A restaurant-equipment supplier sells and services machines for chains of table-service restaurants. Its customers are short of waiting staff. They want an indoor delivery robot that carries dishes from kitchen to table on four trays while the waiters stay with the guests. Staff load it, choose a table on a touchscreen and send it off. It finds its own way among chairs, guests and children.

Dishes must stay in view, but be shielded at the front from people walking past. The robot must stop when it touches something. A stop button within a standing person's reach must cut the drive even if the controller has failed. Staff must be able to push the robot aside by hand. Soup and drinks will be spilled on it and may not reach the electrics. The supplier's fitters change batteries and wheels on site with hand tools.

The maker is a sheet-metal and plastics assembler. It has no welding shop, and its press brake cannot fold an offset lower than 20 mm.

| Target or limit | Value |
|---|---|
| Yearly volume | 3,000 |
| Load | 10 kg a tray, 40 kg in all |
| Flat area on each tray | at least 340 x 390 mm |
| Height for dishes | at least 130 mm |
| Speed; stopping distance | 1.2 m/s; 0.7 m at most |
| Running time; average power | 14 h a charge; 40 W |
| Width, depth, height | at most 560, 580, 1,350 mm |
| Aisle in which it turns round | 750 mm |
| Empty mass | at most 65 kg |
| Floor sills, loaded | 8 mm |
| Supplier's dock | 48 V, two upward pins 86 mm apart, 25 mm error to either side |
| Price to the supplier | 3,000 euros |

**Design reasoning**

## What the aisle, the soup and the shift ask

At the limits the robot weighs 65 + 40 = 105 kg. Stopping from 1.2 m/s within 0.7 m needs at least 1.03 m/s². I choose 1.2 m/s², which takes 1.2² / (2 x 1.2) = 0.6 m. Soup then tilts by 1.2 / 9.81 = 0.12, or 7 mm at the edge of a 120 mm bowl.

Speeding up as briskly takes 105 x 1.2 = 126 N, plus 21 N of rolling drag at an assumed 2 %. The shift needs 14 x 40 = 560 Wh. A pack of 12 Ah (576 Wh) would give that only when new and run quite empty. If 80 % of an aged pack is usable, it takes 560 / 0.8 = 700 Wh, so the pack is 48 V, 18 Ah (864 Wh); 15 Ah would leave only 3 % for a wrong guess. Its 78 cells of 3 Ah stand in 6 rows of 13, each cell 18.5 mm across, and take 111 x 241 mm of its 114 x 244.

## Choosing the layout

| Question | Chosen | Rejected, and why |
|---|---|---|
| Steering | two driven wheels on the middle line, four casters | A steered front wheel with a fixed axle 160 mm behind the middle: the front corner swings 466 mm from that axle, a circle of 930 mm |
| Drive | hub motors | Gearmotors and belts add reducers, shafts and bearings to the price for torque that a hub motor already gives |
| Uneven floor | sprung drive wheels, rigid casters | Six rigid wheels: a drive wheel over a dip loses its grip |
| Tray support | two side pillars | One rear column: a tray's centre is about 245 mm ahead of it, 98 x 0.245 = 24 N·m a tray, and it bars the rear. The pillars' line is at most 85 mm from a tray's centre |
| Dish shield | hinged doors, moved by hand | Powered doors need two more drives and their sensors; the price rules them out |
| Base shells | injection moulded | Thermoformed shells would need their bosses, kerbs and tray bearers added by hand |

The pillars lean back 14°. The head therefore starts 220 mm behind the top tray's front edge, and that part of the tray stays clear of it.

## Torque at the wheels, and grip under them

The tyres are 170 mm across. The 147 N asks for 147 x 0.085 / 2 = 6.2 N·m from each motor; the hub motor gives 8 N·m rated and 15 peak. At 1.2 m/s it turns at 135 rpm.

Each axle is clamped in a milled aluminium carrier, which slides on two 12 mm hardened rods in flanged ball bushings. It can drop 9 mm and rise 12 mm between rubber rings. Each spring is fitted at 68 mm from 82 mm free. At 4.7 N/mm that is 66 N, or 264 N from four. With about 8 kg of unsprung wheels and carriers the tyres press down with 340 N. Rated thrust is 2 x 8 / 0.085 = 188 N, so the floor must offer a friction of 0.55.

Stiffer springs would grip better but take weight off the casters. As set, all casters should stay down to about 1.5 m/s² of braking, an estimate still to be tested.

With the carrier fully up, a tyre carries about 283 N, 61 mm outboard of the rods. That is 17 N·m on two rods, or at most about 55 MPa in each; side loads come on top.

## A frame without welds

The bottom plate is 6 mm S355, because the front casters stand 61 mm ahead of the nearest posts. Four sawn posts carry a 4 mm upper plate. On it stand two folded cheeks, propped against side pushes by knee braces. Each cheek holds two 20 x 40 aluminium profiles.

The caster mounts are hats with a 14 mm step. The brake cannot fold that, so they come from a progressive die.

Trays sit 170 mm apart, and over that height the pillars move back 170 x tan 14° = 42.4 mm. The tray bracket's holes have the same pitch, so one bracket serves both sides and three heights, and one die makes all six. The worst case is 98 N in line with one top bracket at y -200, 221 mm ahead of its front bolt: at most 21.7 N·m. The 2 x 32 mm web, less its 5.5 mm hole, has a modulus of 310 mm³, giving 70 MPa. DC01 yields at about 140.

## Seeing and stopping

The skirt ends at 138 mm and the front cover starts at 156 mm. The lidar looks out between them, with nothing bridging the gap in front.

A soft bumper presses a ribbon switch across the front and round both corners. It leads the shut doors' screw heads by about 6 mm. A touch or a broken wire drops a drive relay and the driver's stop input without the controller. The stop button feeds both relay coils and that input.

## Spills

The lowest tray roofs the deck, whose 5 mm kerbs lead liquid to front and rear. Foam strips close the joints at the seam and the liners. The liquid then passes the lidar slot, the hatch's joint, the main switch and the charger socket; these still need seals or drip edges.

## Pieces and how they are made

| Pieces | Material | Process and what it asks |
|---|---|---|
| Plates, cheeks, knee braces | S355, S235 | laser, folds where needed; rod holes reamed in a jig |
| Tray and camera brackets | DC01 | blanked and bent |
| Battery box | DC01 | laser, bent |
| Posts; axle clamps | S235; S355 | sawn, drilled |
| Carriers | 6061 | milled in two set-ups |
| Guide rods | hardened shaft | ends turned |
| Uprights | 6063 | profile sawn at 14° |
| Shells, liners, panels, trays, head, bumper rail | ABS | moulded; mostly 3 mm walls, 1° draft |
| Bumper | TPE | moulded, ribs drawn downward |
| Doors, panes, roof | smoked acrylic | laser; only the doors are bent |
| Mats; seals | silicone; foam | die-cut |
| Crossmember, screen cradle | 5052 | laser, bent |

Motors, casters, bushings, hinges, catches, battery, driver, computers, sensors and switches are bought.

## Cables, assembly and service

Power and the stop line climb the right pillar, the network cable the left. Motor leads have slack for the wheels' travel, and plate holes have grommets.

The base is built upward from the bottom plate: casters, rods, carriers and springs, posts, battery, then the upper plate, pressed down on the springs. Next come cheeks, wheels, electronics and uprights, then shells and liners, tray brackets, head, white panels, panes, trays and doors.

The battery slides out through a rear hatch once its two stop brackets are unscrewed. A wheel drops out below after its cover and four clamp screws are removed. Their plugs, the fuse and the boards are reached under the lowest tray. Hex keys undo all these screws.

## Check against the brief

| Target | Verdict |
|---|---|
| 3,000 a year | not shown: about 12 a working day, for which the assembly time has to be worked out |
| 10 kg a tray | to be tested; the bracket's web alone sees at most 70 MPa, its flange and the tray have still to be worked out |
| Flat area | met: mat 377 mm wide, about 433 deep in the middle; the rectangle clears its round corners |
| Dish height | met: 150 mm under the ends of the tray screws |
| Front shield, view | met: see-through doors from 364 to 1,044 mm, mats at 342 to 852; the 18 mm left open over the lowest tray's rim are to be closed by longer doors |
| Speed, stop | to be tested loaded: 1.2 m/s is within the motors' torque; braking takes 0.6 m, and the 0.1 m left allows only 0.08 s to react; if that is too short, it must brake at 1.5 m/s², which leaves 0.18 s |
| 14 h, 40 W | 14 h met at 40 W: 864 x 0.8 / 40 = 17.3 h if 80 % of an aged pack is usable; 65 % would still do. The 40 W is to be measured: electronics alone take about 26 W, and above 49 W the pack must grow |
| Size | met: about 500 x 520 x 1,216 mm, doors shut, over bumper, charger socket and stop button |
| 750 mm aisle | met: circle of about 680 mm, doors shut |
| Mass | 59 kg estimated; to be weighed |
| 8 mm sill | missed from rest; rolling, to be tested at 0.5 m/s at most |
| Dock | position met: contacts 68 mm wide allow a pin's centre 34 mm of error. A full charge needs 13 x 4.2 = 54.6 V; the supplier must confirm that its dock gives it, or a step-up charger be added |
| Touch stop | missed at the doors, the sides and the rear; elsewhere to be tested |
| Stop button, hand push, spills | button in reach, 1,216 mm up; seals or drip edges against spills still to be added; the rest to be tested, the push also against shorted windings, which may need a release |
| Price | not costed, to be done before release; served by hub motors, hand doors, flat acrylic and the shared bracket |

The sill fails from rest because a 25 mm caster radius meets 8 mm at 47°. With about 300 N on the front pair it needs some 320 N. The motors' peak torque could give that, but tyres pressed down with 340 N would need a friction of 0.94. Casters of 100 mm would climb it, but they would swing into the posts and the bumper rail. Sills are therefore marked on the robot's map. It waits with its casters at least 0.2 m short of one, as it needs 0.10 m to reach 0.5 m/s, and crosses at that speed at most, as a step at full speed may also bend the caster mounts. If it is stopped against a sill, staff must draw it back. The miss stays open: posts and rail must make room for larger casters, or the supplier accept this.

Other trade-offs and open points:
- There is no parking brake. Shorted windings slow a roll on a slope but do not hold it. Its map and its manual keep the robot off ramps; the steepest floor on which it stands still when loaded has to be tested. If restaurants' floors are steeper, it needs a brake.
- The doors' square corners stand ahead of the bumper's round ones, and the white panels 27 mm outside its ends. The bumper must be brought out past both, within the 560 mm width and the 750 mm circle. The ribs at its ends then grow from about 11 mm to at least 38; a form in which they still press the ribbon switch, and don't fold, has to be worked out and tried.
- The sides, the rear and the doors, which a table top meets before the bumper, have no touch switch. There the controller stops the robot when the motors' load jumps; how light a touch does so has to be tested. If it takes a hard one, switches must be added.
- The bumper gives only millimetres against 0.6 m of stopping, so it limits a push rather than preventing it. Near people the lidar and cameras slow the robot to 0.5 m/s, from which it brakes in 0.5² / (2 x 1.2) = 0.10 m, and halt it before it touches them. The push that is left has to be measured, and the slowing costs time.
- The rear is open.

I have yet to build the wider bumper into the model that follows; that, and the tests of the stop on motor load and of the limits on sills, ramps and speed, hold up its release, as do the other open points.

design.py (build123d, millimetres) builds the pieces and their assembly, and ends with product, the parts list, where each made piece names the folder of its shop programs. Part 1 of 4:

FILE: design.py
"""Restaurant serving robot: two sprung hub wheels, four casters, four trays between leaning pillars, a screen head and a smoked dish cover.

The robot faces -y; its own left is +x.
"""
import functools
from itertools import accumulate
from math import atan2, copysign, cos, degrees, hypot, radians, sin, tan

from build123d import *


SIDES = (1, -1)  # left, right
WALL = 3  # large mouldings
THIN_WALL = 2.5  # small mouldings
DRAFT = 1
SEAM = 0.5
CLEAR = {3: 3.4, 3.5: 4, 4: 4.5, 5: 5.5, 6: 6.6}  # clearance holes, ISO 273
CLINCH = {3: (4.2, 6.3, 1.5), 4: (5.4, 7.9, 2), 5: (6.4, 8.7, 2)}  # self-clinching nuts: hole, body, height
PILOT, BOSS_D = 2.8, 7  # for 3.5 tapping screws
INSERT_D, INSERT_L, INSERT_BOSS_D = 5, 6, 10  # M4 heat-set inserts

# Chassis
PLATE_Z, PLATE_T = 65, 6  # the casters overhang the posts on this plate
PLATE_TOP = PLATE_Z + PLATE_T
UPPER_Z, UPPER_T = 190, 4
UPPER_TOP = UPPER_Z + UPPER_T
POST_H = UPPER_Z - PLATE_TOP
DECK_Z = 322  # top of the base covers, under the lowest tray

# Base shells; plans are halves, as (x, y, corner radius)
BUMPER_Z, BUMPER_FLARE, BUMPER_LIP = 29, 23, 8
BUMPER_NOSE = 12  # more flare in front, where the bumper leads the shut doors
SLOT_Z0, SLOT_Z1, SLOT_BACK = 138, 156, -95  # lidar slot
SKIRT_PLAN = [(0, -244, 1000), (211, -229, 68), (211, -60, 0)]
SKIRT_BACK = -116  # behind the white panels
COVER_HALF, COVER_FRONT, COVER_BOW, COVER_R = 206.5, -246, 4, 60
CREASE_Z, CREASE_R, SHOULDER_LEAN = 221, 20, 30
FRONT_WALL_END, REAR_WALL_END = -153, 141  # the covers' side walls end behind the white panels
KERB_Z, KERB_T = DECK_Z + 5, 2  # kerbs lead spills off the deck to front and rear
SEAL_T, SEAL_GAP, SEAL_H = 3, 2, KERB_Z - DECK_Z + WALL  # closed-cell foam on the kerbs' outer faces
DECK_GATE = [(0, 232)]  # a hollow pip, as high as the bearers, takes the sprue
BEARER_X, BEARER_END = 194, 115  # ribs over the cheeks carry the lowest tray
REAR_PLAN = [(COVER_HALF, -40, 0), (COVER_HALF, 248, 75)]
NOSE_Y, NOSE_TIP, NOSE_TURN, NOSE_LEAN, NOSE_TOP = -241, 12, 30, 5, 272
RECESS = [(96, -260, 0), (74, -210, 6)]  # in the shoulder, round the camera nose
CAMERA_Z, CAMERA_ALONG, CAMERA_WINDOW, CAMERA_BEZEL = 245, 32, (48, 32), 1.5
LAMP_X, LAMP_Z, LAMP_SIZE = 127, 200, (60, 18)
HATCH_W, HATCH_Z, HATCH_SEAT, HATCH_GRIP, HATCH_SCREW_X = 184, (60, 186), 241, 3.5, 74  # battery hatch over the dock's gap
SOCKET_X, SOCKET_Z, SOCKET_D = 114, 125, 16  # GX16 charger socket
SWITCH_CUT = (30, 11.1)  # main rocker switch's panel cut-out, across the hatch from the socket
SKIN_SCREW_Z, SKIN_SCREW_Y, REAR_SCREW_X = 48, 124, 110

# Pillars
LEAN = 14
LINER_X, RIM_X = 207, 217
UPRIGHT_X, DECK_HALF = LINER_X + WALL, LINER_X - SEAL_GAP
LINER_Z, LINER_TAIL = DECK_Z - WALL, -162
CROWN_X, PANEL_WALL = 250, 3.3
PANEL_Z, HEM_X = 30, 218  # the lower edge and the lidar slot turn inward to HEM_X
PANEL = [  # round the white panel: rim y, z, x, then y, z of the crown
    (-112, 22, 204, -52, 128), (-149, 48, 210, -73, 138), (-177, 92, 210, -88, 156), (-196, 160, 211, -99, 192), (-202, 250, 213, -101, 245),
    (-187, 340, 213, -89, 320), (-162, 440, 213, -66, 416), (-136, 545, 213, -39, 520), (-109, 650, 213, -12, 625), (-81, 755, 213, 15, 730),
    (-53, 860, 213, 42, 833), (-25, 955, 213, 67, 915), (8, 1025, 213, 88, 962), (42, 1063, 213, 103, 983), (90, 1088, 213, 121, 997),
    (150, 1102, 213, 140, 1005), (205, 1102, 213, 155, 1005), (240, 1080, 213, 163, 999), (251, 1035, 213, 164, 987), (240, 970, 213, 156, 958),
    (214, 865, 213, 128, 878), (188, 760, 213, 97, 783), (162, 655, 213, 68, 678), (137, 555, 213, 42, 575), (122, 480, 213, 27, 485),
    (128, 420, 213, 30, 398), (160, 368, 213, 52, 322), (198, 330, 211, 72, 272), (228, 280, 186, 88, 230), (244, 210, 160, 98, 198),
    (249, 120, 152, 101, 166), (249, 40, 152, 97, 142), (235, -15, 160, 86, 129), (170, -4, 174, 66, 123), (60, 8, 176, 26, 121),
    (-45, 13, 182, -16, 122)]
PANEL_CROWNING = [(0, 0), (0.015, 0.7), (0.15, 0.98), (1, 1)]  # Bezier from rim to crown: share inward, share outward

# Trays
TRAY_PITCH, TRAY_H, TRAY_FLOOR, TRAY_RIM = 170, 18, 12, 11
TRAY_Z = [328 + k * TRAY_PITCH for k in range(4)]
TRAY_PLAN = [(52, -214, 14), (70, -242, 18), (202, -236, 62), (202, 236, 62), (0, 249, 1500)]
BOLT_STEP = TRAY_PITCH * tan(radians(LEAN))  # the uprights move back so far from tray to tray
TRAY_SCREW_X, TRAY_SCREW_Y = 182, 2 * BOLT_STEP  # under the mats
TRAY_RIB, TRAY_RIB_PITCH = 2, 55
MAT_T = 2
DISHES, DISH_FLOOR = [(-90, -95, TRAY_Z[3]), (104, 10, TRAY_Z[3]), (-30, 85, TRAY_Z[2])], 8  # the load
BRACKET_T, BRACKET_L, BRACKET_W, BRACKET_H, BRACKET_DROP = 2, 290, 34, 32, 20
SPACER_D, SPACER_T, SPACER_SPIGOT = 18, 5.5, 14
BRACKET_X, BRACKET_Y = LINER_X - SPACER_T, (0, 0, BOLT_STEP)

# Head; heights from the hood's rim
HEAD_Z, HEAD_H, HEAD_HALF, HEAD_R = 1052, 153, 202, 48
HEAD_FRONT, HEAD_BACK, HEAD_LEAN = -22, 198, 2
BROW_H, HEAD_SLOPE = 87, 21.5
CAP_DEPTH, BEAD_W, BEAD_RISE, BEAD_START = 50, 4, 1, 24  # a bead runs over the seam of hood and cap
CAP_RIB, CAP_RIB_H, CAP_RIB_DRAFT = (10, 1.4), (20, 60, 100), 0.6  # ribs in the cap's sides
CAP_RIB_LAP, CAP_RIB_PLAY = 8, 0.3  # they reach so far into the hood, clear of its wall
CHIN_H, CHIN_BACK, ARCH_R, ARCH_HALF, ARCH_H = 26, 229, 36, 193, 54
SCREEN_Y, SCREEN_SIZE = 76, (154, 86)
EYE_X, EYE_H, EYE_SIZE = 69.5, 43, (75, 42)
STOP_Y, STOP_HOLE, STOP_TRAVEL = 176, 22.3, 3  # IEC 60947-5-1 panel hole
MARKER_X, MARKER_D, MARKER_T = -70, 30, 1
HOOD_POSTS = [(135, 30, 85), (32, 178, 135)]  # x, y, length of the spacer
HOOD_SCREWS = [(s * x, y) for x, y, _ in HOOD_POSTS for s in SIDES]
HEAD_BOLT_DROP = 18
CAP_SCREW_X, CAP_SCREW_H, CAP_FLANGE_Y, CAP_FLANGE_W = 45, 55, 224, 300
CHIN_SCREWS = [(s * 110, y) for s in SIDES for y in (40, 195)]

# Dish cover
PANE_T = 4
HINGE_X, HINGE_Y, HINGE_Z = 212, -216, (454, 964)
HINGE_SIZE, HINGE_HOLES, HINGE_GAP = 40, (13, 12.5), 2
DOOR_Z0, DOOR_Z1, DOOR_RETURN, DOOR_BEND = 364, 1044, 42, 4
DOOR_OPEN, DOOR_MOST = {1: 88, -1: 126}, 135
DOOR_NOTCH_Z, DOOR_NOTCH = 835, (96, 14)
GUSSET_Z, GUSSET_LEG = [392 + k * 208 for k in range(4)], 36
ROOF_Z = DOOR_Z1 - PANE_T

# Running gear
WHEEL_X, WHEEL_R, TYRE_W, RIM_R = 185, 85, 46, 64
AXLE_D, AXLE_FLATS = 16, 14
DROOP, BUMP = 9, 12
ROD_X, ROD_Y, ROD_D = 124, 50, 12  # hardened h6 shaft
SPIGOT_D, SPIGOT_L, SPIGOT_PLAY = 8, 3.5, 0.04  # the rods' ends, in reamed holes of both plates
CARRIER = (32, 132, 31)
GROOVE_DEPTH = AXLE_FLATS - 5  # the clamp bears on the flat, not on the carrier
CARRIER_Z = WHEEL_R + AXLE_FLATS / 2 - GROOVE_DEPTH
CARRIER_TOP = CARRIER_Z + CARRIER[2]
CLAMP = (32, 44, 10)
CLAMP_SCREWS = [(a * 9, b * 13.5) for a in SIDES for b in SIDES]
BUSHING_D, BUSHING_L, BUSHING_FLANGE, FLANGE_T, FLANGE_GRIP = 21, 57, 32, 6, 1.9  # linear ball bushing LMKC12LUU
BUSHING_END = (BUSHING_L - FLANGE_T) / 2
BUSHING_SCREWS = [(a * 11.3, b * 11.3) for a in SIDES for b in SIDES]
SEAT_D, SEAT_T = 30, 2
# The tyres carry 340 N, enough for the rated thrust; the rest of the weight keeps all casters down to 1.5 m/s2 of braking
SPRING_D, SPRING_WIRE, SPRING_COILS, SPRING_FREE = 29, 3, 10, 82  # 66 N each as fitted
SPRING_Z = CARRIER_TOP + FLANGE_T
SPRING_L = UPPER_Z - SEAT_T - SPRING_Z
RING_D, RING_T = 21, 3  # rubber stops
BLIND = {4: (3.3, 10, 13, 1), 5: (4.2, 14, 17, 1.3), 6: (5, 15, 19, 1.5)}  # tapped holes: drill, thread, depth, point
CASTERS = [(s * x, y) for x, y in ((130, -162), (136, 156)) for s in SIDES]
CASTER_H, CASTER_R, CASTER_HUB_R, CASTER_W, CASTER_TRAIL, CASTER_HOLE = 85, 25, 15, 25, 22, 88
CASTER_BOLTS = [(a * 24, b * 17) for a in SIDES for b in SIDES]
MOUNT_T, MOUNT_W, MOUNT_FOOT = 3, 56, 53
MOUNT_FEET = [(a * MOUNT_FOOT, b * 12) for a in SIDES for b in SIDES]  # two screws in each foot

# Frame
PLATE_PLAN = [(0, -236, 1000), (202, -222, 60), (202, 240, 72)]
POST_X, POST_Y, POST, POST_PITCH = 178, 101, (45, 15), 30
POSTS = [(a * POST_X, b * POST_Y) for a in SIDES for b in SIDES]
POST_SCREWS = [(x + a * POST_PITCH / 2, y) for x, y in POSTS for a in SIDES]
RODS = [(a * ROD_X, b * ROD_Y) for a in SIDES for b in SIDES]
CHEEK_T, CHEEK_Y, CHEEK_H = 3, (-149, 122), DECK_Z - WALL - UPPER_TOP
CHEEK_BOLT_Z, CHEEK_HOLE_Z = (218, 300), 262
BRACE_T, BRACE_W, BRACE_Y, BRACE_RUN, BRACE_RISE, BRACE_TAB = 5, 32, -26, 83, 92, 26
BRACE_FEET = [(-BRACE_RUN - 16, a * 8) for a in SIDES]
BRACE_HEAD = [(a * 8, BRACE_RISE + 16) for a in SIDES]
UPRIGHT, UPRIGHT_Z = (20, 40), (UPPER_TOP, 1050)  # slot 6 profile
SLOT_W, SLOT_LIP, SLOT_PITCH = 6.2, 1.8, 20
DECK_SCREWS = [(s * 185, y) for y in (-68, -20, 20, 68) for s in SIDES]
SHEET = 2  # small brackets
ANGLE_T, ANGLE_FOOT, ANGLE_LEG, ANGLE_W = 4, 19.5, 28, 20  # panel brackets
ANGLE_THREAD = PLATE_Z - SKIN_SCREW_Z
SKIN_SCREW_X = 211
PANEL_SCREW_Z, PANEL_BOSS_X = (400, 590, 770, 960), 223
TAIL_SCREW = [(-170, 209)]  # through the white panel over the lidar slot, into the liner's tail
SPEAKER_BOSS, SPEAKER_PITCH = 9, 62
SPEAKER_Z, TRAY_LAMP_Z, TRAY_LAMP = 950, 895, (96, 16)
CABLE_PORT_Y, CABLE_PORT_Z, CABLE_PORT = 150, 1070, (44, 26)

# Underside
AXLE_COVER_X, AXLE_COVER = 118, (54, 80, 14)
AXLE_COVER_SCREWS = [(a * 18.5, b * 35) for a in SIDES for b in SIDES]
POCKET_Y, POCKET = -174, (74, 48, 32)
POCKET_SCREWS = [(a * 44, b * 14) for a in SIDES for b in SIDES]
BLOCK_Y, BLOCK = 200, (164, 56, 21)
BLOCK_SCREWS = [(0, -16), (0, 16)]
CONTACT_X, CONTACT_Y, CONTACT_W, CONTACT_T, CONTACT_PITCH = 43, -18, 68, 0.8, 40
RAIL_Z, RAIL_END, RAIL_FLOOR = BUMPER_Z + 1, -140, (-4, 22)  # the floor's edges, inward from the skirt's outline
RAIL_FACE, RAIL_SPIGOT = 7, 8
RAIL_SCREWS = [(s * x, y) for x, y in ((25, -219), (95, -217), (181, -195)) for s in SIDES]
RIBBON_Z, RIBBON_H, RIBBON_T, RIBBON_END, RIBBON_GAP = 46, 14, 4, -148, 1
BUMPER_RIB, BUMPER_RIBS = 2.2, 21
SKIRT_SCREWS = [(s * x, y) for x, y in ((58, -216), (156, -209)) for s in SIDES]
SKIRT_SPACER = 55

# Electrics
BATTERY_Y, BATTERY, BOX_T = 37, (114, 244, 80), 1.5
BATTERY_PAD, BATTERY_STOP_X = (80, 160, 3), 45
BOX_H = BATTERY[2] + 2
BOX_SCREWS = [(a * 74, y) for a in SIDES for y in (40, 52, -46)]
LIDAR_Y, LIDAR_Z, LIDAR_W = POCKET_Y, 108, 56
LIDAR_SCREWS = [(a * 19, b * 16) for a in SIDES for b in SIDES]
DRIVER_Y, DRIVER = 82, (150, 96, 32)
COMPUTER_Y, COMPUTER = -72, (140, 100, 42)
BOARD_T, BOARD_SPACER, BOARD_EDGE = 1.6, 10, 5
POWER_AT, POWER_BOARD = (-95, 176), (140, 84)
MOTION_AT, MOTION_BOARD = (80, 176), (90, 64)
HEAD_BOARD_AT, HEAD_BOARD = (-130, 92), (70, 84)
EYE_BOARD, EYE_FLANGE_Y, EYE_STANDOFF = (240, 50), 8, 10
EYE_SCREWS = [(x, h) for x in (-114, 0, 114) for h in ((-18, 18) if x else (-18,))]
GROMMET_HOLE = 28
UPPER_PORTS = [(80, 0), (-80, 0), (4, 186), (-108, -135)]
BOTTOM_PORTS, SMALL_HOLE = [(65, 160), (0, -216)], 14
CAMERA, CAMERA_SETBACK = (42, 23, 36), 8
SCREEN_BODY, SCREEN_SINK, GASKET_T = (176, 110, 24), 4, 1.5
CRADLE_SCREWS = [(a * 60, SCREEN_Y + 5 + b * 35) for a in SIDES for b in SIDES]
MARKER_LED, TRAY_LED, AERIAL = (48, 8, 7), (50, 24, 5), (70, 14, 1.5)
CATCH_X, STRIKE, STRIKE_T = 46, (76, 14), 4

UP, DOWN, FORE, AFT = (0, 0, 1), (0, 0, -1), (0, -1, 0), (0, 1, 0)
ON_BASE = (Align.CENTER, Align.CENTER, Align.MIN)
CUT = Mode.SUBTRACT


# ---------------------------------------------------------------- outlines and features

def slope(angle):
    return tan(radians(angle))


def rounded(corners, inset=0):
    """A face from anticlockwise corners (x, y, radius), its edges moved in by inset."""
    points, ends = [Vector(c[0], c[1]) for c in corners], []
    for k, corner in enumerate(corners):
        u, v = (points[k] - points[k - 1]).normalized(), (points[(k + 1) % len(points)] - points[k]).normalized()
        turn = atan2(u.cross(v).Z, u.dot(v))
        tip = points[k] + Vector(UP).cross(u + v) * (inset / (1 + u.dot(v)))
        radius = max(corner[2] - inset * copysign(1, turn), 0.5) if corner[2:] and corner[2] else 0
        reach = radius * tan(abs(turn) / 2)
        ends.append((tip - u * reach, u, tip + v * reach))
    edges = []
    for k, (start, way, end) in enumerate(ends):
        if (start - ends[k - 1][2]).length > 1e-6:
            edges.append(Edge.make_line(ends[k - 1][2], start))
        if (end - start).length > 1e-6:
            edges.append(Edge.make_tangent_arc(start, way, end))
    return Face(Wire(edges))


def whole(half):
    """The corners of a symmetric outline, from its +x half."""
    return [*half, *((-c[0], *c[1:]) for c in half[::-1] if c[0])]


def oblong(width, height, radius=0, x=0, y=0):
    return [(x + a * width / 2, y + b * height / 2, radius) for a, b in ((1, -1), (1, 1), (-1, 1), (-1, -1))]


def drafted(corners, z0, z1, angle=DRAFT, inset=0, plane=Plane.XY, past=0):
    """A body on an outline at z0 that narrows toward z1; it runs on past z0 by past."""
    start = z0 - copysign(past, z1 - z0)
    levels = ((start, inset - past * slope(angle)), (z1, inset + abs(z1 - z0) * slope(angle)))
    return Solid.make_loft([plane.offset(z) * rounded(corners, i).outer_wire() for z, i in levels], ruled=True)


def bent(path, thickness, radius=None):
    """The section of a bent sheet: one of its faces follows path, and the metal lies to the left of it."""
    radius, points = radius or thickness, [Vector(*p) for p in path]
    ways = [(b - a).normalized() for a, b in zip(points, points[1:])]
    near, far = [], []
    for point, u, v in zip(points, [ways[0], *ways], [*ways, ways[-1]]):
        turn = u.cross(v).Z
        other = point + Vector(UP).cross(u + v) * (thickness / (1 + u.dot(v)))
        near.append((point.X, point.Y, 0 if abs(turn) < 1e-6 else radius + thickness * (turn > 0)))
        far.append((other.X, other.Y, 0 if abs(turn) < 1e-6 else radius + thickness * (turn < 0)))
    return near + far[::-1]


def hat(inside, height, overall, thickness):
    return bent([(-overall / 2, 0), (-inside / 2, 0), (-inside / 2, height), (inside / 2, height), (inside / 2, 0), (overall / 2, 0)], thickness)


def pad(corners, z0, z1, plane=Plane.XY, mode=Mode.ADD, inset=0):
    """Extrudes an outline from z0 to z1 of a plane."""
    extrude(plane.offset(z0) * rounded(corners, inset), amount=z1 - z0, dir=plane.z_dir, mode=mode)


def pins(points, diameter, z0, z1, plane=Plane.XY, mode=Mode.ADD):
    with Locations(*(plane.location * Pos(x, y, min(z0, z1)) for x, y in points)):
        Cylinder(diameter / 2, abs(z1 - z0), align=ON_BASE, mode=mode)


def holes(points, diameter, z0, z1, plane=Plane.XY):
    pins(points, diameter, z0, z1, plane, CUT)


def cones(points, diameter, z0, z1, angle=DRAFT, plane=Plane.XY):
    """Drafted bosses: diameter at z0, growing toward z1."""
    way, far = plane.z_dir * copysign(1, z1 - z0), diameter / 2 + abs(z1 - z0) * slope(angle)
    return [Solid.make_cone(diameter / 2, far, abs(z1 - z0), Plane(plane.from_local_coords((x, y, z0)), z_dir=way)) for x, y in points]


def pilots(points, z0, z1, plane=Plane.XY):
    """Cored holes for tapping screws."""
    add(cones(points, PILOT, z0, z1, -0.6, plane), mode=CUT)


def turned(profile, mode=Mode.ADD):
    """Revolves corners (radius, z) about z."""
    revolve(Plane.XZ * rounded(profile), Axis.Z, mode=mode)


def hexagon(flats):
    return [(flats / cos(radians(30)) / 2 * cos(radians(a)), flats / cos(radians(30)) / 2 * sin(radians(a))) for a in range(0, 360, 60)]


def level(part, z):
    """The edges that lie at a height."""
    return part.edges().filter_by(lambda e: all(abs((e @ t).Z - z) < 0.01 for t in (0, 0.5, 1)))


def within(solids, body):
    return [(solid & body).solid() for solid in solids]


def board_holes(size, at=(0, 0)):
    return [(at[0] + a * (size[0] / 2 - BOARD_EDGE), at[1] + b * (size[1] / 2 - BOARD_EDGE)) for a in SIDES for b in SIDES]


def ear_holes(size, y=0):
    return [(a * (size[0] / 2 + 7), y + b * (size[1] / 2 - 8)) for a in SIDES for b in SIDES]


# ---------------------------------------------------------------- datums

def pillar_y(z):
    """The line midway between the two uprights of a pillar."""
    return (z - TRAY_Z[1] + BRACKET_DROP) * slope(LEAN)


def bolts_at(*heights):
    """(y, z) of the bolts in the outer slots of both uprights."""
    return [(pillar_y(z) + a * 1.5 * BOLT_STEP, z) for z in heights for a in SIDES]


def facing(origin, turn, lean):
    """A plane that looks forward, turned toward +x and leaning back; its y points up."""
    return Plane(Pos(origin) * Rot(0, 0, turn) * Rot(90 - lean, 0, 0))


def camera_face(side, lean=NOSE_LEAN):
    """The middle of a camera window, on the outside of the nose."""
    foot = facing((side * NOSE_TIP, NOSE_Y, CREASE_Z), side * NOSE_TURN, 0)
    rise = CAMERA_Z - CREASE_Z
    return facing(foot.from_local_coords((side * CAMERA_ALONG, rise, -rise * slope(NOSE_LEAN))), side * NOSE_TURN, lean)


def square_on(plane):
    """The plane through the same point that looks straight forward: the way a side core draws."""
    return facing(plane.origin, 0, 0)


def lamp_face(side):
    foot = facing((side * LAMP_X, COVER_FRONT + LAMP_X * slope(COVER_BOW), SLOT_Z1), side * COVER_BOW, DRAFT)
    return Plane(foot.location * Pos(0, LAMP_Z - SLOT_Z1))


FACE = facing((0, HEAD_FRONT, 0), 0, HEAD_LEAN)  # the hood's front
SCREEN = Plane(Pos(0, SCREEN_Y, BROW_H + (SCREEN_Y - HEAD_FRONT) * slope(HEAD_SLOPE)) * Rot(HEAD_SLOPE, 0, 0))
BACK = facing((0, REAR_PLAN[1][1], PANEL_Z), 180, DRAFT)  # the rear cover's back
SOCKET = Plane(BACK.location * Pos(-SOCKET_X, SOCKET_Z - PANEL_Z))
SWITCH = Plane(BACK.location * Pos(SOCKET_X, SOCKET_Z - PANEL_Z))
TRAY_BOLTS = bolts_at(*(z - BRACKET_DROP for z in TRAY_Z[1:]))
HEAD_BOLTS = bolts_at(HEAD_Z - HEAD_BOLT_DROP)
CHEEK_BOLTS = bolts_at(*CHEEK_BOLT_Z)
BRACE_BOLTS = [(BRACE_Y + y, UPPER_TOP + z) for y, z in BRACE_HEAD]
HATCH_SCREWS = [(s * HATCH_SCREW_X, z) for z in (PLATE_TOP + ANGLE_THREAD, UPPER_Z - ANGLE_THREAD) for s in SIDES]
FRONT_BOSSES = [(pillar_y(z) - 122, z) for z in PANEL_SCREW_Z]
REAR_BOSSES = [(pillar_y(z) + 94, z) for z in PANEL_SCREW_Z]
SPEAKER_SCREWS = [(pillar_y(SPEAKER_Z), SPEAKER_Z + a * SPEAKER_PITCH / 2) for a in SIDES]
SKIN_SCREWS = [(a * SKIN_SCREW_Y, SKIN_SCREW_Z) for a in SIDES]
TRAY_SCREWS = [(a * TRAY_SCREW_X, b * TRAY_SCREW_Y) for b in SIDES for a in SIDES]
MARKER_SCREWS = [(MARKER_X + a * 22, STOP_Y) for a in SIDES]
MARKER_H = HEAD_H - 16
SCREEN_SCREWS = [(a * 35, -SCREEN_SINK - SCREEN_BODY[2] / 2) for a in SIDES]  # in the screen's sides


# ---------------------------------------------------------------- pillars

def loop(points):
    """A closed spline through one point for each row of the white panel."""
    steps = [hypot(a[0] - b[0], a[1] - b[1]) for a, b in zip(PANEL, PANEL[1:] + PANEL[:1])]
    return Wire([Edge.make_spline(points, periodic=True, parameters=[s / sum(steps) for s in (0, *accumulate(steps))])])


def along(points):
    """The direction of a closed row of points at each of them."""
    return [((p - points[k - 1]).normalized() + (points[(k + 1) % len(points)] - p).normalized()).normalized() for k, p in enumerate(points)]


def panel_ring(u):
    weights = ((1 - u) ** 3, 3 * u * (1 - u) ** 2, 3 * u * u * (1 - u), u ** 3)
    inward, outward = (sum(w * p[k] for w, p in zip(weights, PANEL_CROWNING)) for k in (0, 1))
    return [Vector(x + (CROWN_X - x) * outward, y + (cy - y) * inward, z + (cz - z) * inward) for y, z, x, cy, cz in PANEL]


@functools.cache
def panel_body(inset=0):
    """The left white panel as a full body, from a flat back inside the robot out to its crown."""
    rings, back = [], 130
    for u in (0, 0.2, 0.4, 0.6, 0.75, 0.87, 0.96):
        ring, ahead = panel_ring(u), panel_ring(u + 0.001)
        rings.append([p + way.cross(q - p).normalized() * inset for p, q, way in zip(ring, ahead, along(ring))])
    rings.append([p - Vector(inset, 0, 0) for p in panel_ring(1)])
    flat = [Vector(back, p.Y, p.Z) for p in rings[0]]
    root = loop([p - way.cross(Vector(1, 0, 0)) * (q.X - back) * slope(3) for p, q, way in zip(flat, rings[0], along(flat))])
    wires = [loop(ring) for ring in rings]
    return Solid(Shell([Face(root), *Shell.make_loft([root, wires[0]], True).faces(), *Shell.make_loft(wires).faces(), Face(wires[-1])])).fix()


@functools.cache
def panel_seat():
    """What the white panel's rim closes against: the liner, the skirt and the rear cover."""
    with BuildPart() as seat:
        add(drafted([(-300, SLOT_Z1 - 9), (100, SLOT_Z1 - 9), (100, LINER_Z - 1), (350, LINER_Z - 1), (350, 1200), (-300, 1200)], RIM_X, 0, -DRAFT,
                    plane=Plane.YZ))
        pad(oblong(400, 300, 0, -100, 50), 0, SKIRT_PLAN[1][0] + 1, Plane.YZ)
        add(drafted(whole(REAR_PLAN), PANEL_Z, DECK_Z + 20, inset=-1, past=130))
        pad(oblong(200, 500, 0, 200, 150), 0, min(row[2] for row in PANEL) + 2, Plane.YZ)
    return seat.part


def panel_hem(wall=0, inner=0):
    """All that lies under the white panel's lower edge, or under the top of its hem."""
    edge = PANEL_Z + 1.5 + wall
    with BuildPart() as hem:
        pad([(inner, -200), (300, -200), (300, edge), (inner, edge - (300 - inner) * slope(DRAFT))], -400, 400, Plane.XZ)
    return hem.part


def panel_wells(wall):
    """The wells of the three screws low in the white panel."""
    return [well for points, x in ((SKIN_SCREWS, SKIN_SCREW_X), (TAIL_SCREW, PANEL_BOSS_X))
            for well in cones(points, 10 + 2 * wall, x + THIN_WALL - wall, 270, 2, Plane.YZ)]


@functools.cache
def make_left_panel():
    with BuildPart() as hollow:
        add(panel_body(PANEL_WALL))
        add([panel_hem(THIN_WALL, HEM_X), lidar_notch(-THIN_WALL, HEM_X)], mode=CUT)
    with BuildPart() as panel:
        add(panel_body())
        add([hollow.part, panel_seat(), panel_hem()], mode=CUT)
        add(within(cones(FRONT_BOSSES + REAR_BOSSES, BOSS_D, PANEL_BOSS_X, 270, 0.6, Plane.YZ) + panel_wells(THIN_WALL), panel_body(WALL / 2)))
        add(within(cones(FRONT_BOSSES + REAR_BOSSES, PILOT, PANEL_BOSS_X, 270, -0.6, Plane.YZ), panel_body(PANEL_WALL + 0.5)), mode=CUT)
        holes(SKIN_SCREWS, CLEAR[4], SKIN_SCREW_X, RIM_X, Plane.YZ)
        holes(TAIL_SCREW, CLEAR[3.5], PANEL_BOSS_X, CROWN_X, Plane.YZ)
        add(panel_wells(0), mode=CUT)
        add(lidar_notch(), mode=CUT)
    return panel.part


def lidar_notch(inset=0, inner=205):
    high = SLOT_Z1 - SLOT_Z0
    return drafted(oblong(200, high, high / 2 - 1, SLOT_BACK - 100, SLOT_Z0 + high / 2), inner, 270, -DRAFT, inset, Plane.YZ)


def make_right_panel():
    with BuildPart() as panel:
        mirror(make_left_panel(), Plane.YZ)
    return panel.part


@functools.cache
def liner_body(inset=0):
    """The left liner as a full body: flat toward the trays, rounding out to the white panel's rim."""
    rim = [Vector(0, y, z) for y, z, *_ in PANEL]
    radius, wires = RIM_X - LINER_X + 3, []
    for angle in (20, 37, 54, 71, 88):
        x = LINER_X + inset + (radius - inset) * (cos(radians(20)) - cos(radians(angle)))
        inward = radius - (radius - inset) * sin(radians(angle))
        wires.append(loop([p + Vector(x, 0, 0) + way.cross(Vector(1, 0, 0)) * inward for p, way in zip(rim, along(rim))]))
    return Solid.make_loft(wires)


def liner_extent():
    """The liner ends beside the deck; a tail in front of the cheek runs down to the lidar slot."""
    low = SLOT_Z1 + 1
    outline = [(-260, low), (LINER_TAIL, low), (LINER_TAIL + (LINER_Z - low) * slope(LEAN), LINER_Z), (320, LINER_Z), (320, 1160), (-260, 1160)]
    return drafted(outline, RIM_X - 0.3, LINER_X - 1, plane=Plane.YZ)


@functools.cache
def make_left_liner():
    grille = [(5 * (i + j / 2), 5 * j * sin(radians(60))) for i in range(-3, 4) for j in range(-3, 4) if abs(i + j) < 4]
    through = (LINER_X - 1, UPRIGHT_X + 1, Plane.YZ)
    with BuildPart() as liner:
        add(liner_body())
        add(liner_body(WALL), mode=CUT)
        add(liner_extent(), mode=Mode.INTERSECT)
        add(cones(SPEAKER_SCREWS, BOSS_D, UPRIGHT_X + SPEAKER_BOSS, UPRIGHT_X, plane=Plane.YZ))
        pilots(SPEAKER_SCREWS, UPRIGHT_X + SPEAKER_BOSS, UPRIGHT_X, Plane.YZ)
        add(cones(TAIL_SCREW, BOSS_D, PANEL_BOSS_X, UPRIGHT_X, plane=Plane.YZ))
        pilots(TAIL_SCREW, PANEL_BOSS_X, UPRIGHT_X, Plane.YZ)
        holes(TRAY_BOLTS + HEAD_BOLTS, SPACER_SPIGOT + 0.2, *through)
        add(cones(FRONT_BOSSES + REAR_BOSSES, 8, PANEL_BOSS_X, UPRIGHT_X, plane=Plane.YZ))
        add(cones(FRONT_BOSSES + REAR_BOSSES, CLEAR[3.5], LINER_X, PANEL_BOSS_X, 0.6, Plane.YZ), mode=CUT)
        holes([(pillar_y(SPEAKER_Z) + y, SPEAKER_Z + z) for y, z in grille], 2.8, *through)
        pad(oblong(*TRAY_LAMP, TRAY_LAMP[1] / 2, pillar_y(TRAY_LAMP_Z), TRAY_LAMP_Z), *through, CUT)
        pad(oblong(*CABLE_PORT, 10, CABLE_PORT_Y, CABLE_PORT_Z), *through, CUT)  # cables into the head
    return liner.part


def make_right_liner():
    with BuildPart() as liner:
        mirror(make_left_liner(), Plane.YZ)
    return liner.part


# ---------------------------------------------------------------- base shells

def ahead_of(y, z, angle=DRAFT):
    """All in front of a cut that passes through (y, z) and leans forward."""
    with BuildPart() as room:
        pad([(-500, z - 50), (y + 50 * slope(angle), z - 50), (y - 320 * slope(angle), z + 320), (-500, z + 320)], -300, 300, Plane.YZ)
    return room.part


def bumper_body(inset=0):
    lip, sections = BUMPER_Z + BUMPER_LIP, []
    for z in (PLATE_Z - inset, lip, BUMPER_Z - bool(inset)):
        fall = PLATE_Z - max(z, lip)
        plan = [(x, y - BUMPER_NOSE * fall / (PLATE_Z - lip), r) for x, y, r in SKIRT_PLAN]
        sections.append(Plane.XY.offset(z) * rounded(whole(plan), 1.1 * inset - fall * slope(BUMPER_FLARE) - max(lip - z, 0) * slope(2)))
    with BuildPart() as body:
        loft(sections, ruled=True)
        fillet(level(body, lip).filter_by(lambda e: e.center().Y < -100), 12 - inset)
    return body.part


def bumper_extent():
    return ahead_of(-137, BUMPER_Z, 38)


def rail_body(inset, z0, z1, angle=DRAFT):
    """All behind the face of the bumper's rail, moved in by inset, between two heights."""
    return drafted(whole(SKIRT_PLAN), z0, z1, angle, RAIL_FACE + inset + (z0 - RIBBON_Z) * slope(angle))


def bumper_ribs():
    """Evenly spaced along the ribbon switch, square to it."""
    outline = rounded(whole([*SKIRT_PLAN[:2], (SKIRT_PLAN[2][0], RIBBON_END - 6)]), RAIL_FACE)
    path = Wire(outline.edges().sort_by(Axis.Y)[:-1])
    rib = drafted(oblong(BUMPER_RIB, 70), PLATE_Z - WALL + 1, BUMPER_Z + BUMPER_LIP, 0.7)
    return [Plane(path @ u, x_dir=path % u, z_dir=UP) * rib for u in (k / (BUMPER_RIBS - 1) for k in range(BUMPER_RIBS))]


def make_bumper():
    """Gives way at a touch, in front or at a corner; its ribs then press the ribbon switch."""
    with BuildPart() as bumper:
        add(bumper_body())
        add(bumper_body(WALL), mode=CUT)
        add(within(bumper_ribs(), bumper_body(WALL / 2)))
        add(rail_body(-RIBBON_T - RIBBON_GAP, BUMPER_Z, PLATE_Z - WALL), mode=CUT)
        add(bumper_extent(), mode=Mode.INTERSECT)
        pad(whole([(140, -209, 30), (176, -186, 20), (191, -178, 5), (191, -100)]), PLATE_Z - WALL - 1, PLATE_Z + 1, mode=CUT)
        holes(RAIL_SCREWS, RAIL_SPIGOT + 0.4, PLATE_Z - WALL - 1, PLATE_Z + 1)
        for (x, y), wide in [(p, 11) for p in SKIRT_SCREWS] + [(BOTTOM_PORTS[1], 21)]:
            pad(oblong(wide, 30, 5, x, y + 15 - wide / 2), PLATE_Z - WALL - 1, PLATE_Z + 1, mode=CUT)
    return bumper.part


def rail_wells(wall):
    return cones(RAIL_SCREWS, 9 + 2 * wall, PLATE_Z - WALL - THIN_WALL + wall, RAIL_Z - (wall < THIN_WALL))


def make_bumper_rail():
    """Closes the bumper's underside, clamps its flange and backs the ribbon switch round both corners."""
    top, floor = PLATE_Z - WALL, RAIL_Z + WALL
    webs = [Plane((x, y), x_dir=(x, y + 60), z_dir=UP) * drafted(oblong(30, THIN_WALL, 0, 18), floor, top, 0.7) for x, y in RAIL_SCREWS]
    with BuildPart() as rail:
        add(rail_body(0, floor, top))
        add(rail_body(WALL, floor, top, -DRAFT), mode=CUT)
        add(within(webs, rail_body(1, floor, top)))
        for inset, angle, mode in zip(RAIL_FLOOR, (DRAFT, -DRAFT), (Mode.ADD, CUT)):
            add(drafted(whole(SKIRT_PLAN), RAIL_Z, floor, angle, inset), mode=mode)
        add(ahead_of(RAIL_END, RAIL_Z), mode=Mode.INTERSECT)
        add(rail_wells(THIN_WALL) + cones(RAIL_SCREWS, RAIL_SPIGOT, PLATE_Z, top))
        add(rail_wells(0) + cones(RAIL_SCREWS, CLEAR[4], PLATE_Z, top - WALL), mode=CUT)
        add(drafted(oblong(10, 30, 0, 0, SKIRT_PLAN[0][1] + RAIL_FACE), RIBBON_Z - 4, PLATE_Z, -3), mode=CUT)  # for the ribbon's lead
    return rail.part


@functools.cache
def make_ribbon_switch():
    edges = RIBBON_Z - RIBBON_H / 2, RIBBON_Z + RIBBON_H / 2
    with BuildPart() as ribbon:
        add(rail_body(-RIBBON_T, *edges))
        add(rail_body(0, *edges), mode=CUT)
        add(ahead_of(RIBBON_END, RIBBON_Z), mode=Mode.INTERSECT)
    return ribbon.part


def skirt_body(inset=0):
    with BuildPart() as body:
        add(drafted(whole(SKIRT_PLAN), PLATE_Z + SEAM, SLOT_Z0 - inset, inset=inset, past=bool(inset)))
        fillet(level(body, SLOT_Z0 - inset).filter_by(lambda e: e.center().Y < -70), 6 - inset)
    return body.part


def skirt_extent():
    return ahead_of(SKIRT_BACK, PLATE_Z)


def make_skirt():
    foot = PLATE_TOP + SKIRT_SPACER
    with BuildPart() as skirt:
        add(skirt_body())
        add(skirt_body(WALL), mode=CUT)
        add(skirt_extent(), mode=Mode.INTERSECT)
        pad(oblong(LIDAR_W + 4, 200, LIDAR_W / 2, 0, LIDAR_Y - LIDAR_W / 2 + 98), SLOT_Z0 - WALL - 1, SLOT_Z0 + 1, mode=CUT)
        add(cones(SKIRT_SCREWS, INSERT_BOSS_D, foot, SLOT_Z0 - WALL + 1))
        holes(SKIRT_SCREWS, INSERT_D, foot, foot + INSERT_L)
        add(cones(SKIRT_SCREWS, INSERT_D, foot + INSERT_L, SLOT_Z0 - WALL, -DRAFT), mode=CUT)
    return skirt.part


def cover_section(z, back, inset):
    plan = [(0, COVER_FRONT + back, 1000), (COVER_HALF, COVER_FRONT + back + COVER_HALF * slope(COVER_BOW), COVER_R), (COVER_HALF, 40, 0)]
    return Plane.XY.offset(z) * rounded(whole(plan), inset + (z - SLOT_Z1) * slope(DRAFT))


@functools.cache
def front_cover_body(inset=0):
    """An upright band, a shoulder that falls back under the lowest tray, and the camera nose in its recess."""
    top, radius, start = DECK_Z - inset, CREASE_R - inset, CREASE_Z - CREASE_R * slope(SHOULDER_LEAN / 2)
    blend = [(start + radius * sin(a), radius * (1 - cos(a))) for a in (radians(SHOULDER_LEAN * k / 3) for k in range(4))]
    shoulder = [blend[-1], (top, blend[-1][1] + (top - blend[-1][0]) * slope(SHOULDER_LEAN))]
    nose = whole([(NOSE_TIP, NOSE_Y, 14), (NOSE_TIP + 80, NOSE_Y + 80 * slope(NOSE_TURN), 0), (NOSE_TIP + 80, -160, 0)])
    with BuildPart() as beak:
        add(drafted(nose, CREASE_Z, NOSE_TOP - inset, NOSE_LEAN, inset, past=4))
        fillet(level(beak, NOSE_TOP - inset).filter_by(lambda e: e.center().Y < -200), 4.5 - inset)
    with BuildPart() as body:
        for levels in ([(SLOT_Z1 - bool(inset), 0), blend[0]], blend, shoulder):
            loft([cover_section(z, back, inset) for z, back in levels], ruled=len(levels) == 2)
        add(drafted(whole(RECESS), CREASE_Z + 3 - inset, DECK_Z + 5, -3, -inset), mode=CUT)
        add(beak.part)
        add(drafted(whole([(COVER_HALF - SEAM, FRONT_WALL_END - 8), (COVER_HALF - SEAM, 30)]), SLOT_Z1, top, inset=inset))  # deck corners
    return body.part


def deck_extent(wall_end, z):
    """A base cover's extent, from its rim at z to the seam between the two covers."""
    return drafted(oblong(600, 400, 0, 0, copysign(200 + SEAL_GAP / 2, wall_end)), LINER_Z, KERB_Z, past=LINER_Z - z + 5)


def side_gaps(wall_end, z):
    """Under the deck's edges the cheeks take the place of a cover's side walls."""
    return [drafted(oblong(40, 2 * abs(wall_end), 0, s * LINER_X), LINER_Z, z - 5, -DRAFT) for s in SIDES]


def deck(wall_end):
    """A cover's half of the deck between the liners: a kerb on three sides, two bearers and two bosses for the lowest tray."""
    way, seam = copysign(1, wall_end), SEAL_GAP / 2

    def strip(width, near, far, x=0):
        return oblong(width, far - near, 0, x, way * (near + far) / 2)

    with BuildPart() as pan:
        add(drafted(strip(2 * DECK_HALF, seam, abs(wall_end)), LINER_Z, KERB_Z))
        add(drafted(strip(2 * DECK_HALF, seam, 300), DECK_Z, KERB_Z, -DRAFT, KERB_T), mode=CUT)
        add([drafted(strip(THIN_WALL, seam + 1, BEARER_END, s * BEARER_X), DECK_Z, TRAY_Z[0]) for s in SIDES])
        add(cones([p for p in TRAY_SCREWS if way * p[1] > 0], INSERT_BOSS_D, TRAY_Z[0], DECK_Z))
    return pan.part


def deck_holes(wall_end):
    return cones([p for p in DECK_SCREWS + TRAY_SCREWS if wall_end * p[1] > 0], CLEAR[4], LINER_Z, TRAY_Z[0])


def camera_core(side):
    """A camera window, and the sunk bezel round it."""
    outline, face = oblong(CAMERA_WINDOW[0] * cos(radians(NOSE_TURN)), CAMERA_WINDOW[1], 9), camera_face(side)
    with BuildPart() as core:
        add(drafted(outline, 0, 150, -DRAFT, -CAMERA_BEZEL, square_on(face), past=20))
        split(bisect_by=face.offset(-1))
        add(drafted(outline, 0, 150, -DRAFT, plane=square_on(face), past=20))
    return core.solid()


def front_cover_windows():
    """The camera and lamp windows, as the side cores that form them."""
    return [camera_core(s) for s in SIDES] + [drafted(oblong(*LAMP_SIZE, 6), -WALL - 4, 150, -DRAFT, 2.6, square_on(lamp_face(s))) for s in SIDES]


def make_front_cover():
    with BuildPart() as cover:
        add(front_cover_body())
        add(front_cover_body(WALL), mode=CUT)
        add(deck_extent(FRONT_WALL_END, SLOT_Z1), mode=Mode.INTERSECT)
        add(side_gaps(FRONT_WALL_END, SLOT_Z1), mode=CUT)
        add(deck(FRONT_WALL_END))
        add(front_cover_windows() + deck_holes(FRONT_WALL_END), mode=CUT)
    return cover.part


def rear_cover_body(inset=0):
    with BuildPart() as body:
        add(drafted(whole(REAR_PLAN), PANEL_Z, DECK_Z - inset, inset=inset, past=bool(inset)))
        fillet(level(body, DECK_Z - inset).filter_by(lambda e: e.center().Y > 0), 5 - inset)
    return body.part


def hatch_gap():
    return drafted(oblong(HATCH_W, 30, 0, 0, REAR_PLAN[1][1]), PANEL_Z, HATCH_Z[1], past=1)


def deck_opening(inset=0):
    """The way to the fuse, both boards and the motor driver; it has a kerb, and the lowest tray roofs it."""
    return drafted(oblong(336, 190, 20, 0, 125), LINER_Z, KERB_Z, inset=inset)


def rear_cover_windows():
    """The holes of charger socket and main switch, and two spot-faced screw holes, as the side cores that form them."""
    seats = [(s * REAR_SCREW_X, SKIN_SCREW_Z) for s in SIDES]
    with BuildPart() as cores:
        pins([(0, 0)], SOCKET_D + 0.2, -WALL - 1, 100, SOCKET)
        add(drafted(oblong(*SWITCH_CUT[::-1], 0.5), -WALL - 1, 100, -DRAFT, plane=facing(SWITCH.origin, 180, 0)))
        pins(seats, CLEAR[4], 5 - REAR_PLAN[1][1], -350, Plane.XZ)
        pins(seats, 9, 1 - REAR_PLAN[1][1], -350, Plane.XZ)
    return cores.solids()


def make_rear_cover():
    with BuildPart() as cover:
        add(rear_cover_body())
        add(rear_cover_body(WALL), mode=CUT)
        add(deck_extent(REAR_WALL_END, PANEL_Z), mode=Mode.INTERSECT)
        add(side_gaps(REAR_WALL_END, PANEL_Z), mode=CUT)
        add([deck(REAR_WALL_END), deck_opening(-KERB_T), *cones(DECK_GATE, 5 + 2 * WALL, TRAY_Z[0], DECK_Z)])
        add(cones(DECK_GATE, 5, TRAY_Z[0] - WALL, LINER_Z), mode=CUT)
        add([hatch_gap(), deck_opening(), *rear_cover_windows(), *deck_holes(REAR_WALL_END)], mode=CUT)
    return cover.part


def foam_strip(length):
    with BuildPart() as strip:
        pad(oblong(length, SEAL_H, 0, 0, SEAL_H / 2), 0, SEAL_T)
    return strip.part


def make_seam_seal():
    """Squeezed to two thirds between the two covers."""
    return foam_strip(2 * DECK_HALF - SEAM)


def make_liner_seal():
    """Squeezed to two thirds between the deck and a liner."""
    return foam_strip(REAR_WALL_END - FRONT_WALL_END)


def make_hatch():
    outline = whole([(HATCH_W / 2 - (z - PANEL_Z) * slope(DRAFT), z - PANEL_Z, 2) for z in HATCH_Z])
    with BuildPart() as hatch:
        add(drafted(outline, -WALL, 0, 3, SEAM, BACK))
        add(cones(HATCH_SCREWS, 14, -HATCH_SEAT, -HATCH_SEAT - HATCH_GRIP - 0.5, 3, Plane.XZ))
        add(cones(HATCH_SCREWS, 9, -HATCH_SEAT - HATCH_GRIP, -260, 2, Plane.XZ), mode=CUT)
        holes(HATCH_SCREWS, CLEAR[4], -HATCH_SEAT, -260, Plane.XZ)
    return hatch.part


# ---------------------------------------------------------------- trays

def tray_body(inset=0):
    """The tray's top: a rounded rim round a shallow well."""
    with BuildPart() as body:
        add(drafted(whole(TRAY_PLAN), 0, TRAY_H - inset, 2, inset, past=bool(inset)))
        add(drafted(whole(TRAY_PLAN), TRAY_H, TRAY_FLOOR - inset, 15, TRAY_RIM - inset, past=1), mode=CUT)
        fillet(level(body, TRAY_H - inset), 4.5 - inset)
    return body.part


def tray_wells(wall):
    return cones(TRAY_SCREWS, 9 + 2 * wall, THIN_WALL - wall, TRAY_FLOOR + (-1 if wall == THIN_WALL else 1), 2)


def make_tray():
    with BuildPart() as cells:  # between the ribs
        add(tray_body(WALL))
        add([drafted(oblong(500, TRAY_RIB, 0, 0, k * TRAY_RIB_PITCH), TRAY_H, -2, 0.7) for k in range(-3, 4)], mode=CUT)
        add([drafted(oblong(TRAY_RIB, 600, 0, k * TRAY_RIB_PITCH, 0), TRAY_H, -2, 0.7) for k in (-3, -2, 2, 3)], mode=CUT)
    with BuildPart() as tray:
        add(tray_body())
        add(cells.part, mode=CUT)
        add(tray_wells(THIN_WALL))
        add(tray_wells(0), mode=CUT)
        holes(TRAY_SCREWS, CLEAR[4], 0, TRAY_H)
    return tray.part


def make_mat():
    with BuildPart() as mat:
        pad(whole(TRAY_PLAN), 0, MAT_T, inset=TRAY_RIM + 2.5)
    return mat.part


# ---------------------------------------------------------------- head

def head_section(inset=0):
    return whole([(HEAD_HALF - inset + 60 * slope(HEAD_LEAN), -60), (HEAD_HALF - inset - 200 * slope(HEAD_LEAN), 200)])


@functools.cache
def hood_body(inset=0):
    ridge = HEAD_FRONT + (HEAD_H - BROW_H) / slope(HEAD_SLOPE)
    side = [(HEAD_FRONT - 30, -20), (HEAD_BACK + 30, -20), (HEAD_BACK + 30, HEAD_H), (ridge, HEAD_H, 60),
            (HEAD_FRONT - 30, BROW_H - 30 * slope(HEAD_SLOPE))]
    with BuildPart() as body:
        pad(side, -250, 250, Plane.YZ, inset=inset)
        pad(head_section(inset), -300, 300, Plane.XZ, Mode.INTERSECT)
        fillet(body.edges().filter_by(lambda e: abs(e.center().X) > 100 and e.center().Z > BROW_H), HEAD_R - inset)
        split(bisect_by=FACE.offset(-inset), keep=Keep.BOTTOM)
        split(bisect_by=Plane.XY.offset(-bool(inset)))
    return body.part


def hood_extent():
    return ahead_of(HEAD_BACK + HEAD_H * slope(DRAFT), 0)


def hood_notches():
    """The cables pass under the hood's sides, behind the pillars."""
    return [drafted(oblong(20, CABLE_PORT[0] + 6, 0, s * HEAD_HALF, CABLE_PORT_Y), 0, CABLE_PORT_Z - HEAD_Z + 16, 3, past=1) for s in SIDES]


def hood_windows():
    return [drafted(oblong(*EYE_SIZE, 7, s * EYE_X, EYE_H), -WALL - 4, 100, -DRAFT, 3, square_on(FACE)) for s in SIDES]


def make_hood():
    window = oblong(SCREEN_SIZE[0] + 1, SCREEN_SIZE[1] * cos(radians(HEAD_SLOPE)) + 2.4, 1, 0, SCREEN_Y + 0.6)
    with BuildPart() as hood:
        add(hood_body())
        add(hood_body(WALL), mode=CUT)
        add(hood_extent(), mode=Mode.INTERSECT)
        for x, y, foot in HOOD_POSTS:
            add(within(cones([(x, y), (-x, y)], INSERT_BOSS_D, foot, HEAD_H), hood_body(WALL / 2)))
            holes([(x, y), (-x, y)], INSERT_D, foot, foot + INSERT_L)
            add(within(cones([(x, y), (-x, y)], INSERT_D, foot + INSERT_L, HEAD_H, -DRAFT), hood_body(WALL)), mode=CUT)
        add(cones(MARKER_SCREWS, BOSS_D, MARKER_H, HEAD_H - WALL + 1))
        pilots(MARKER_SCREWS, MARKER_H, HEAD_H - WALL)
        pad(window, BROW_H, HEAD_H, mode=CUT)
        holes([(0, STOP_Y)], STOP_HOLE, HEAD_H - 5, HEAD_H)
        holes([(MARKER_X, STOP_Y)], MARKER_D - 6, HEAD_H - 5, HEAD_H)
        holes([(MARKER_X, STOP_Y)], MARKER_D + 0.4, HEAD_H - MARKER_T, HEAD_H)
        add(hood_notches() + hood_windows(), mode=CUT)
    return hood.part


CAP = facing((0, HEAD_BACK + HEAD_H * slope(DRAFT) + SEAM, 0), 180, DRAFT)  # the cap's rim, against the hood's end


@functools.cache
def cap_body(inset=0):
    """The domed back of the head; it rises along z from its rim, with y upward."""
    sections = []
    for angle in (4, 18, 32, 46, 60, 72, 84):
        fall, out = 1 - cos(radians(angle)), sin(radians(angle)) - sin(radians(4))
        half, low, high = HEAD_HALF - 70 * fall, SEAM + 1.5 * out + 32 * fall ** 3, HEAD_H - 58 * fall
        corners = [(half, low, 12 + 20 * fall), (half - (high - low) * slope(HEAD_LEAN), high, HEAD_R - 14 * fall)]
        depth = (CAP_DEPTH - inset) * out / (sin(radians(84)) - sin(radians(4))) - (angle == 4) * bool(inset)
        sections.append(Plane.XY.offset(depth) * rounded(whole(corners), inset * cos(radians(angle))))
    with BuildPart() as body:
        loft(sections)
    return body.part


CAP_SEAT = CAP.to_local_coords(Vector(0, CAP_FLANGE_Y, -SHEET)).Z  # the crossmember's rear flange


def cap_notch():
    return drafted(oblong(CAP_FLANGE_W + 10, 30), 0, CAP_SEAT + 1, 3, past=1)

def cap_rib(side, height):
    """A rib that runs on past the seam and backs the hood's side against a push."""
    width, thickness = CAP_RIB
    x = HEAD_HALF - height * slope(HEAD_LEAN) - WALL - CAP_RIB_PLAY - width / 2
    root = drafted(oblong(width + WALL, thickness, 0, side * (x + WALL / 2), height), 0, CAP_DEPTH, -CAP_RIB_DRAFT)
    return [*within([root], cap_body(WALL / 2)), drafted(oblong(*CAP_RIB, 0, side * x, height), 0, -CAP_RIB_LAP, CAP_RIB_DRAFT)]


def make_head_cap():
    bosses = [(s * CAP_SCREW_X, CAP_SCREW_H) for s in SIDES]
    bead = whole([(HEAD_HALF - h * slope(HEAD_LEAN), h, r) for h, r in ((BEAD_START, 0), (HEAD_H, HEAD_R))])
    with BuildPart() as cap:
        add([cap_body(), drafted(bead, 0, BEAD_W, 5, -BEAD_RISE)])
        add([cap_body(WALL), cap_notch()], mode=CUT)
        add([solid for s in SIDES for h in CAP_RIB_H for solid in cap_rib(s, h)])
        add(cones(bosses, BOSS_D, CAP_SEAT, CAP_DEPTH - WALL + 1, 0.6))
        pilots(bosses, CAP_SEAT, CAP_DEPTH - WALL - 1)
    return cap.part


def chin_body(inset=0):
    """The underside of the head, which arches down to both liners."""
    plan = oblong(2 * LINER_X - 0.6, CHIN_BACK - HEAD_FRONT, 5, 0, (CHIN_BACK + HEAD_FRONT) / 2)
    with BuildPart() as body:
        add(drafted(plan, -SEAM, inset - ARCH_H, inset=inset, past=bool(inset)))
        pad(oblong(2 * ARCH_HALF, 200, ARCH_R, 0, -CHIN_H - 100), -300, 300, Plane.XZ, CUT, -inset)
        mouths = body.edges().filter_by(lambda e: abs(e.center().X) < ARCH_HALF and -ARCH_H + 5 < e.center().Z < -5 and abs(e.center().Y - 105) > 100)
        fillet(mouths, 7 - inset)
    return body.part


def chin_notches():
    return [drafted(oblong(12, SPACER_D + 6, 0, s * LINER_X, y), -SEAM, -HEAD_BOLT_DROP - SPACER_D / 2 - 1, 3, past=1) for s in SIDES
            for y, _ in HEAD_BOLTS]


def chin_wells(wall):
    """Wells for the chin's own screws, and open ones through which the hood's screws come out."""
    mouth = -CHIN_H + (1 if wall == THIN_WALL else -1)
    return cones(CHIN_SCREWS, 9 + 2 * wall, -SHEET - THIN_WALL + wall, mouth, 2) + cones(HOOD_SCREWS, 9 + 2 * wall, -SHEET - SEAM, mouth, 2)


def make_chin():
    with BuildPart() as chin:
        add(chin_body())
        add([chin_body(THIN_WALL), *chin_notches()], mode=CUT)
        add(chin_wells(THIN_WALL))
        add(chin_wells(0), mode=CUT)
        holes(CHIN_SCREWS, CLEAR[4], 0, -CHIN_H)
    return chin.part


def make_visor():
    with BuildPart() as visor:
        pad(whole([(HEAD_HALF, -2, 6), (HEAD_HALF - BROW_H * slope(HEAD_LEAN), BROW_H, HEAD_R + 2)]), 0, WALL, inset=3)
        for s in SIDES:
            pad(oblong(*EYE_SIZE, 7, s * EYE_X, EYE_H), 0, WALL, mode=CUT, inset=-0.2)
    return visor.part


def make_eye():
    with BuildPart() as eye:
        pad(oblong(*EYE_SIZE, 7), 0, WALL)
    return eye.part


# ---------------------------------------------------------------- dish cover

ROOF_TABS, ROOF_TAB = (-175, -65), 30


def make_side_pane():
    """Lies in its own x (the robot's y) and y (height)."""
    front, top, step = HINGE_Y + HINGE_GAP, HEAD_FRONT - 2, HEAD_Z - ARCH_H - 4
    with BuildPart() as pane:
        pad([(front, DOOR_Z0, 3), (pillar_y(DOOR_Z0) - 108, DOOR_Z0, 3), (pillar_y(step) - 108, step, 5), (top, step, 4), (top, ROOF_Z),
             (front, ROOF_Z)], 0, PANE_T)
        for y in ROOF_TABS:
            pad(oblong(ROOF_TAB, 2 * PANE_T, 0, y, ROOF_Z), 0, PANE_T)
        holes(FRONT_BOSSES + [(HINGE_Y + HINGE_HOLES[0], z + a * HINGE_HOLES[1]) for z in HINGE_Z for a in SIDES], CLEAR[4], 0, PANE_T)
    return pane.part


CATCH_Y = HINGE_Y - DOOR_RETURN + PANE_T + STRIKE_T  # the magnets' face
CATCH_SCREWS = [(s * CATCH_X + a * 15, CATCH_Y + 17) for s in SIDES for a in SIDES]
STRIKE_Z, STRIKE_PITCH = ROOF_Z - 7, 62


def make_roof():
    with BuildPart() as roof:
        pad(whole([(0, -258, 900), (LINER_X - 6, -230, 6), (LINER_X - 6, HINGE_Y + HINGE_GAP, 1), (LINER_X, HINGE_Y + HINGE_GAP),
                   (LINER_X, HEAD_FRONT - 1, 2)]), 0, PANE_T)
        for s in SIDES:
            for y in ROOF_TABS:
                pad(oblong(2 * PANE_T, ROOF_TAB + 0.4, 0, s * LINER_X, y), 0, PANE_T, mode=CUT)
        holes(CATCH_SCREWS, CLEAR[3], 0, PANE_T)
    return roof.part


DOOR_FACE = LINER_X - HINGE_X  # the outside of the door's return, from its hinge line


@functools.cache
def make_left_door():
    """Drawn shut, about its hinge line."""
    edge = 1.5 - HINGE_X
    high, deep = DOOR_NOTCH
    notch = [(edge - 1, DOOR_NOTCH_Z - high / 2), (edge + deep, DOOR_NOTCH_Z - high / 2 + deep, 10),
             (edge + deep, DOOR_NOTCH_Z + high / 2 - deep, 10), (edge - 1, DOOR_NOTCH_Z + high / 2)]
    with BuildPart() as door:
        pad(bent([(edge, -DOOR_RETURN), (DOOR_FACE, -DOOR_RETURN), (DOOR_FACE, -HINGE_GAP)], PANE_T, DOOR_BEND), DOOR_Z0, DOOR_Z1)
        fillet(door.edges().filter_by(Axis.Y).group_by(Axis.X)[0], 3)
        pad(notch, 0, DOOR_RETURN, Plane.XZ, CUT)
        holes([(-HINGE_HOLES[0], z + a * HINGE_HOLES[1]) for z in HINGE_Z for a in SIDES], CLEAR[4], 0, -20, Plane.YZ)
        holes([(CATCH_X - HINGE_X + a * STRIKE_PITCH / 2, STRIKE_Z) for a in SIDES], CLEAR[3], 0, DOOR_RETURN, Plane.XZ)
    return door.part


def make_right_door():
    with BuildPart() as door:
        mirror(make_left_door(), Plane.YZ)
    return door.part


def make_gusset():
    with BuildPart() as gusset:
        pad([(0, 0, DOOR_BEND + 1), (GUSSET_LEG, 0), (GUSSET_LEG, 7, 2), (12, 12, 14), (7, GUSSET_LEG, 2), (0, GUSSET_LEG)], 0, PANE_T)
    return gusset.part


def make_strike():
    with BuildPart() as strike:
        pad(oblong(*STRIKE, 2), 0, STRIKE_T)
        holes([(a * STRIKE_PITCH / 2, 0) for a in SIDES], 3, 0, STRIKE_T)
    return strike.part


def make_lamp_lens():
    with BuildPart() as lens:
        add(drafted(oblong(*LAMP_SIZE, 6), 0, 2, 10))
        add(drafted(oblong(*LAMP_SIZE, 6), 0, -4, inset=3))
        add(drafted(oblong(*LAMP_SIZE, 6), 0, -4, -DRAFT, 4.4), mode=CUT)
    return lens.part


def make_camera_pane():
    with BuildPart() as pane:
        pad(oblong(*CAMERA_WINDOW, 6), 0, SHEET, inset=-3)
    return pane.part
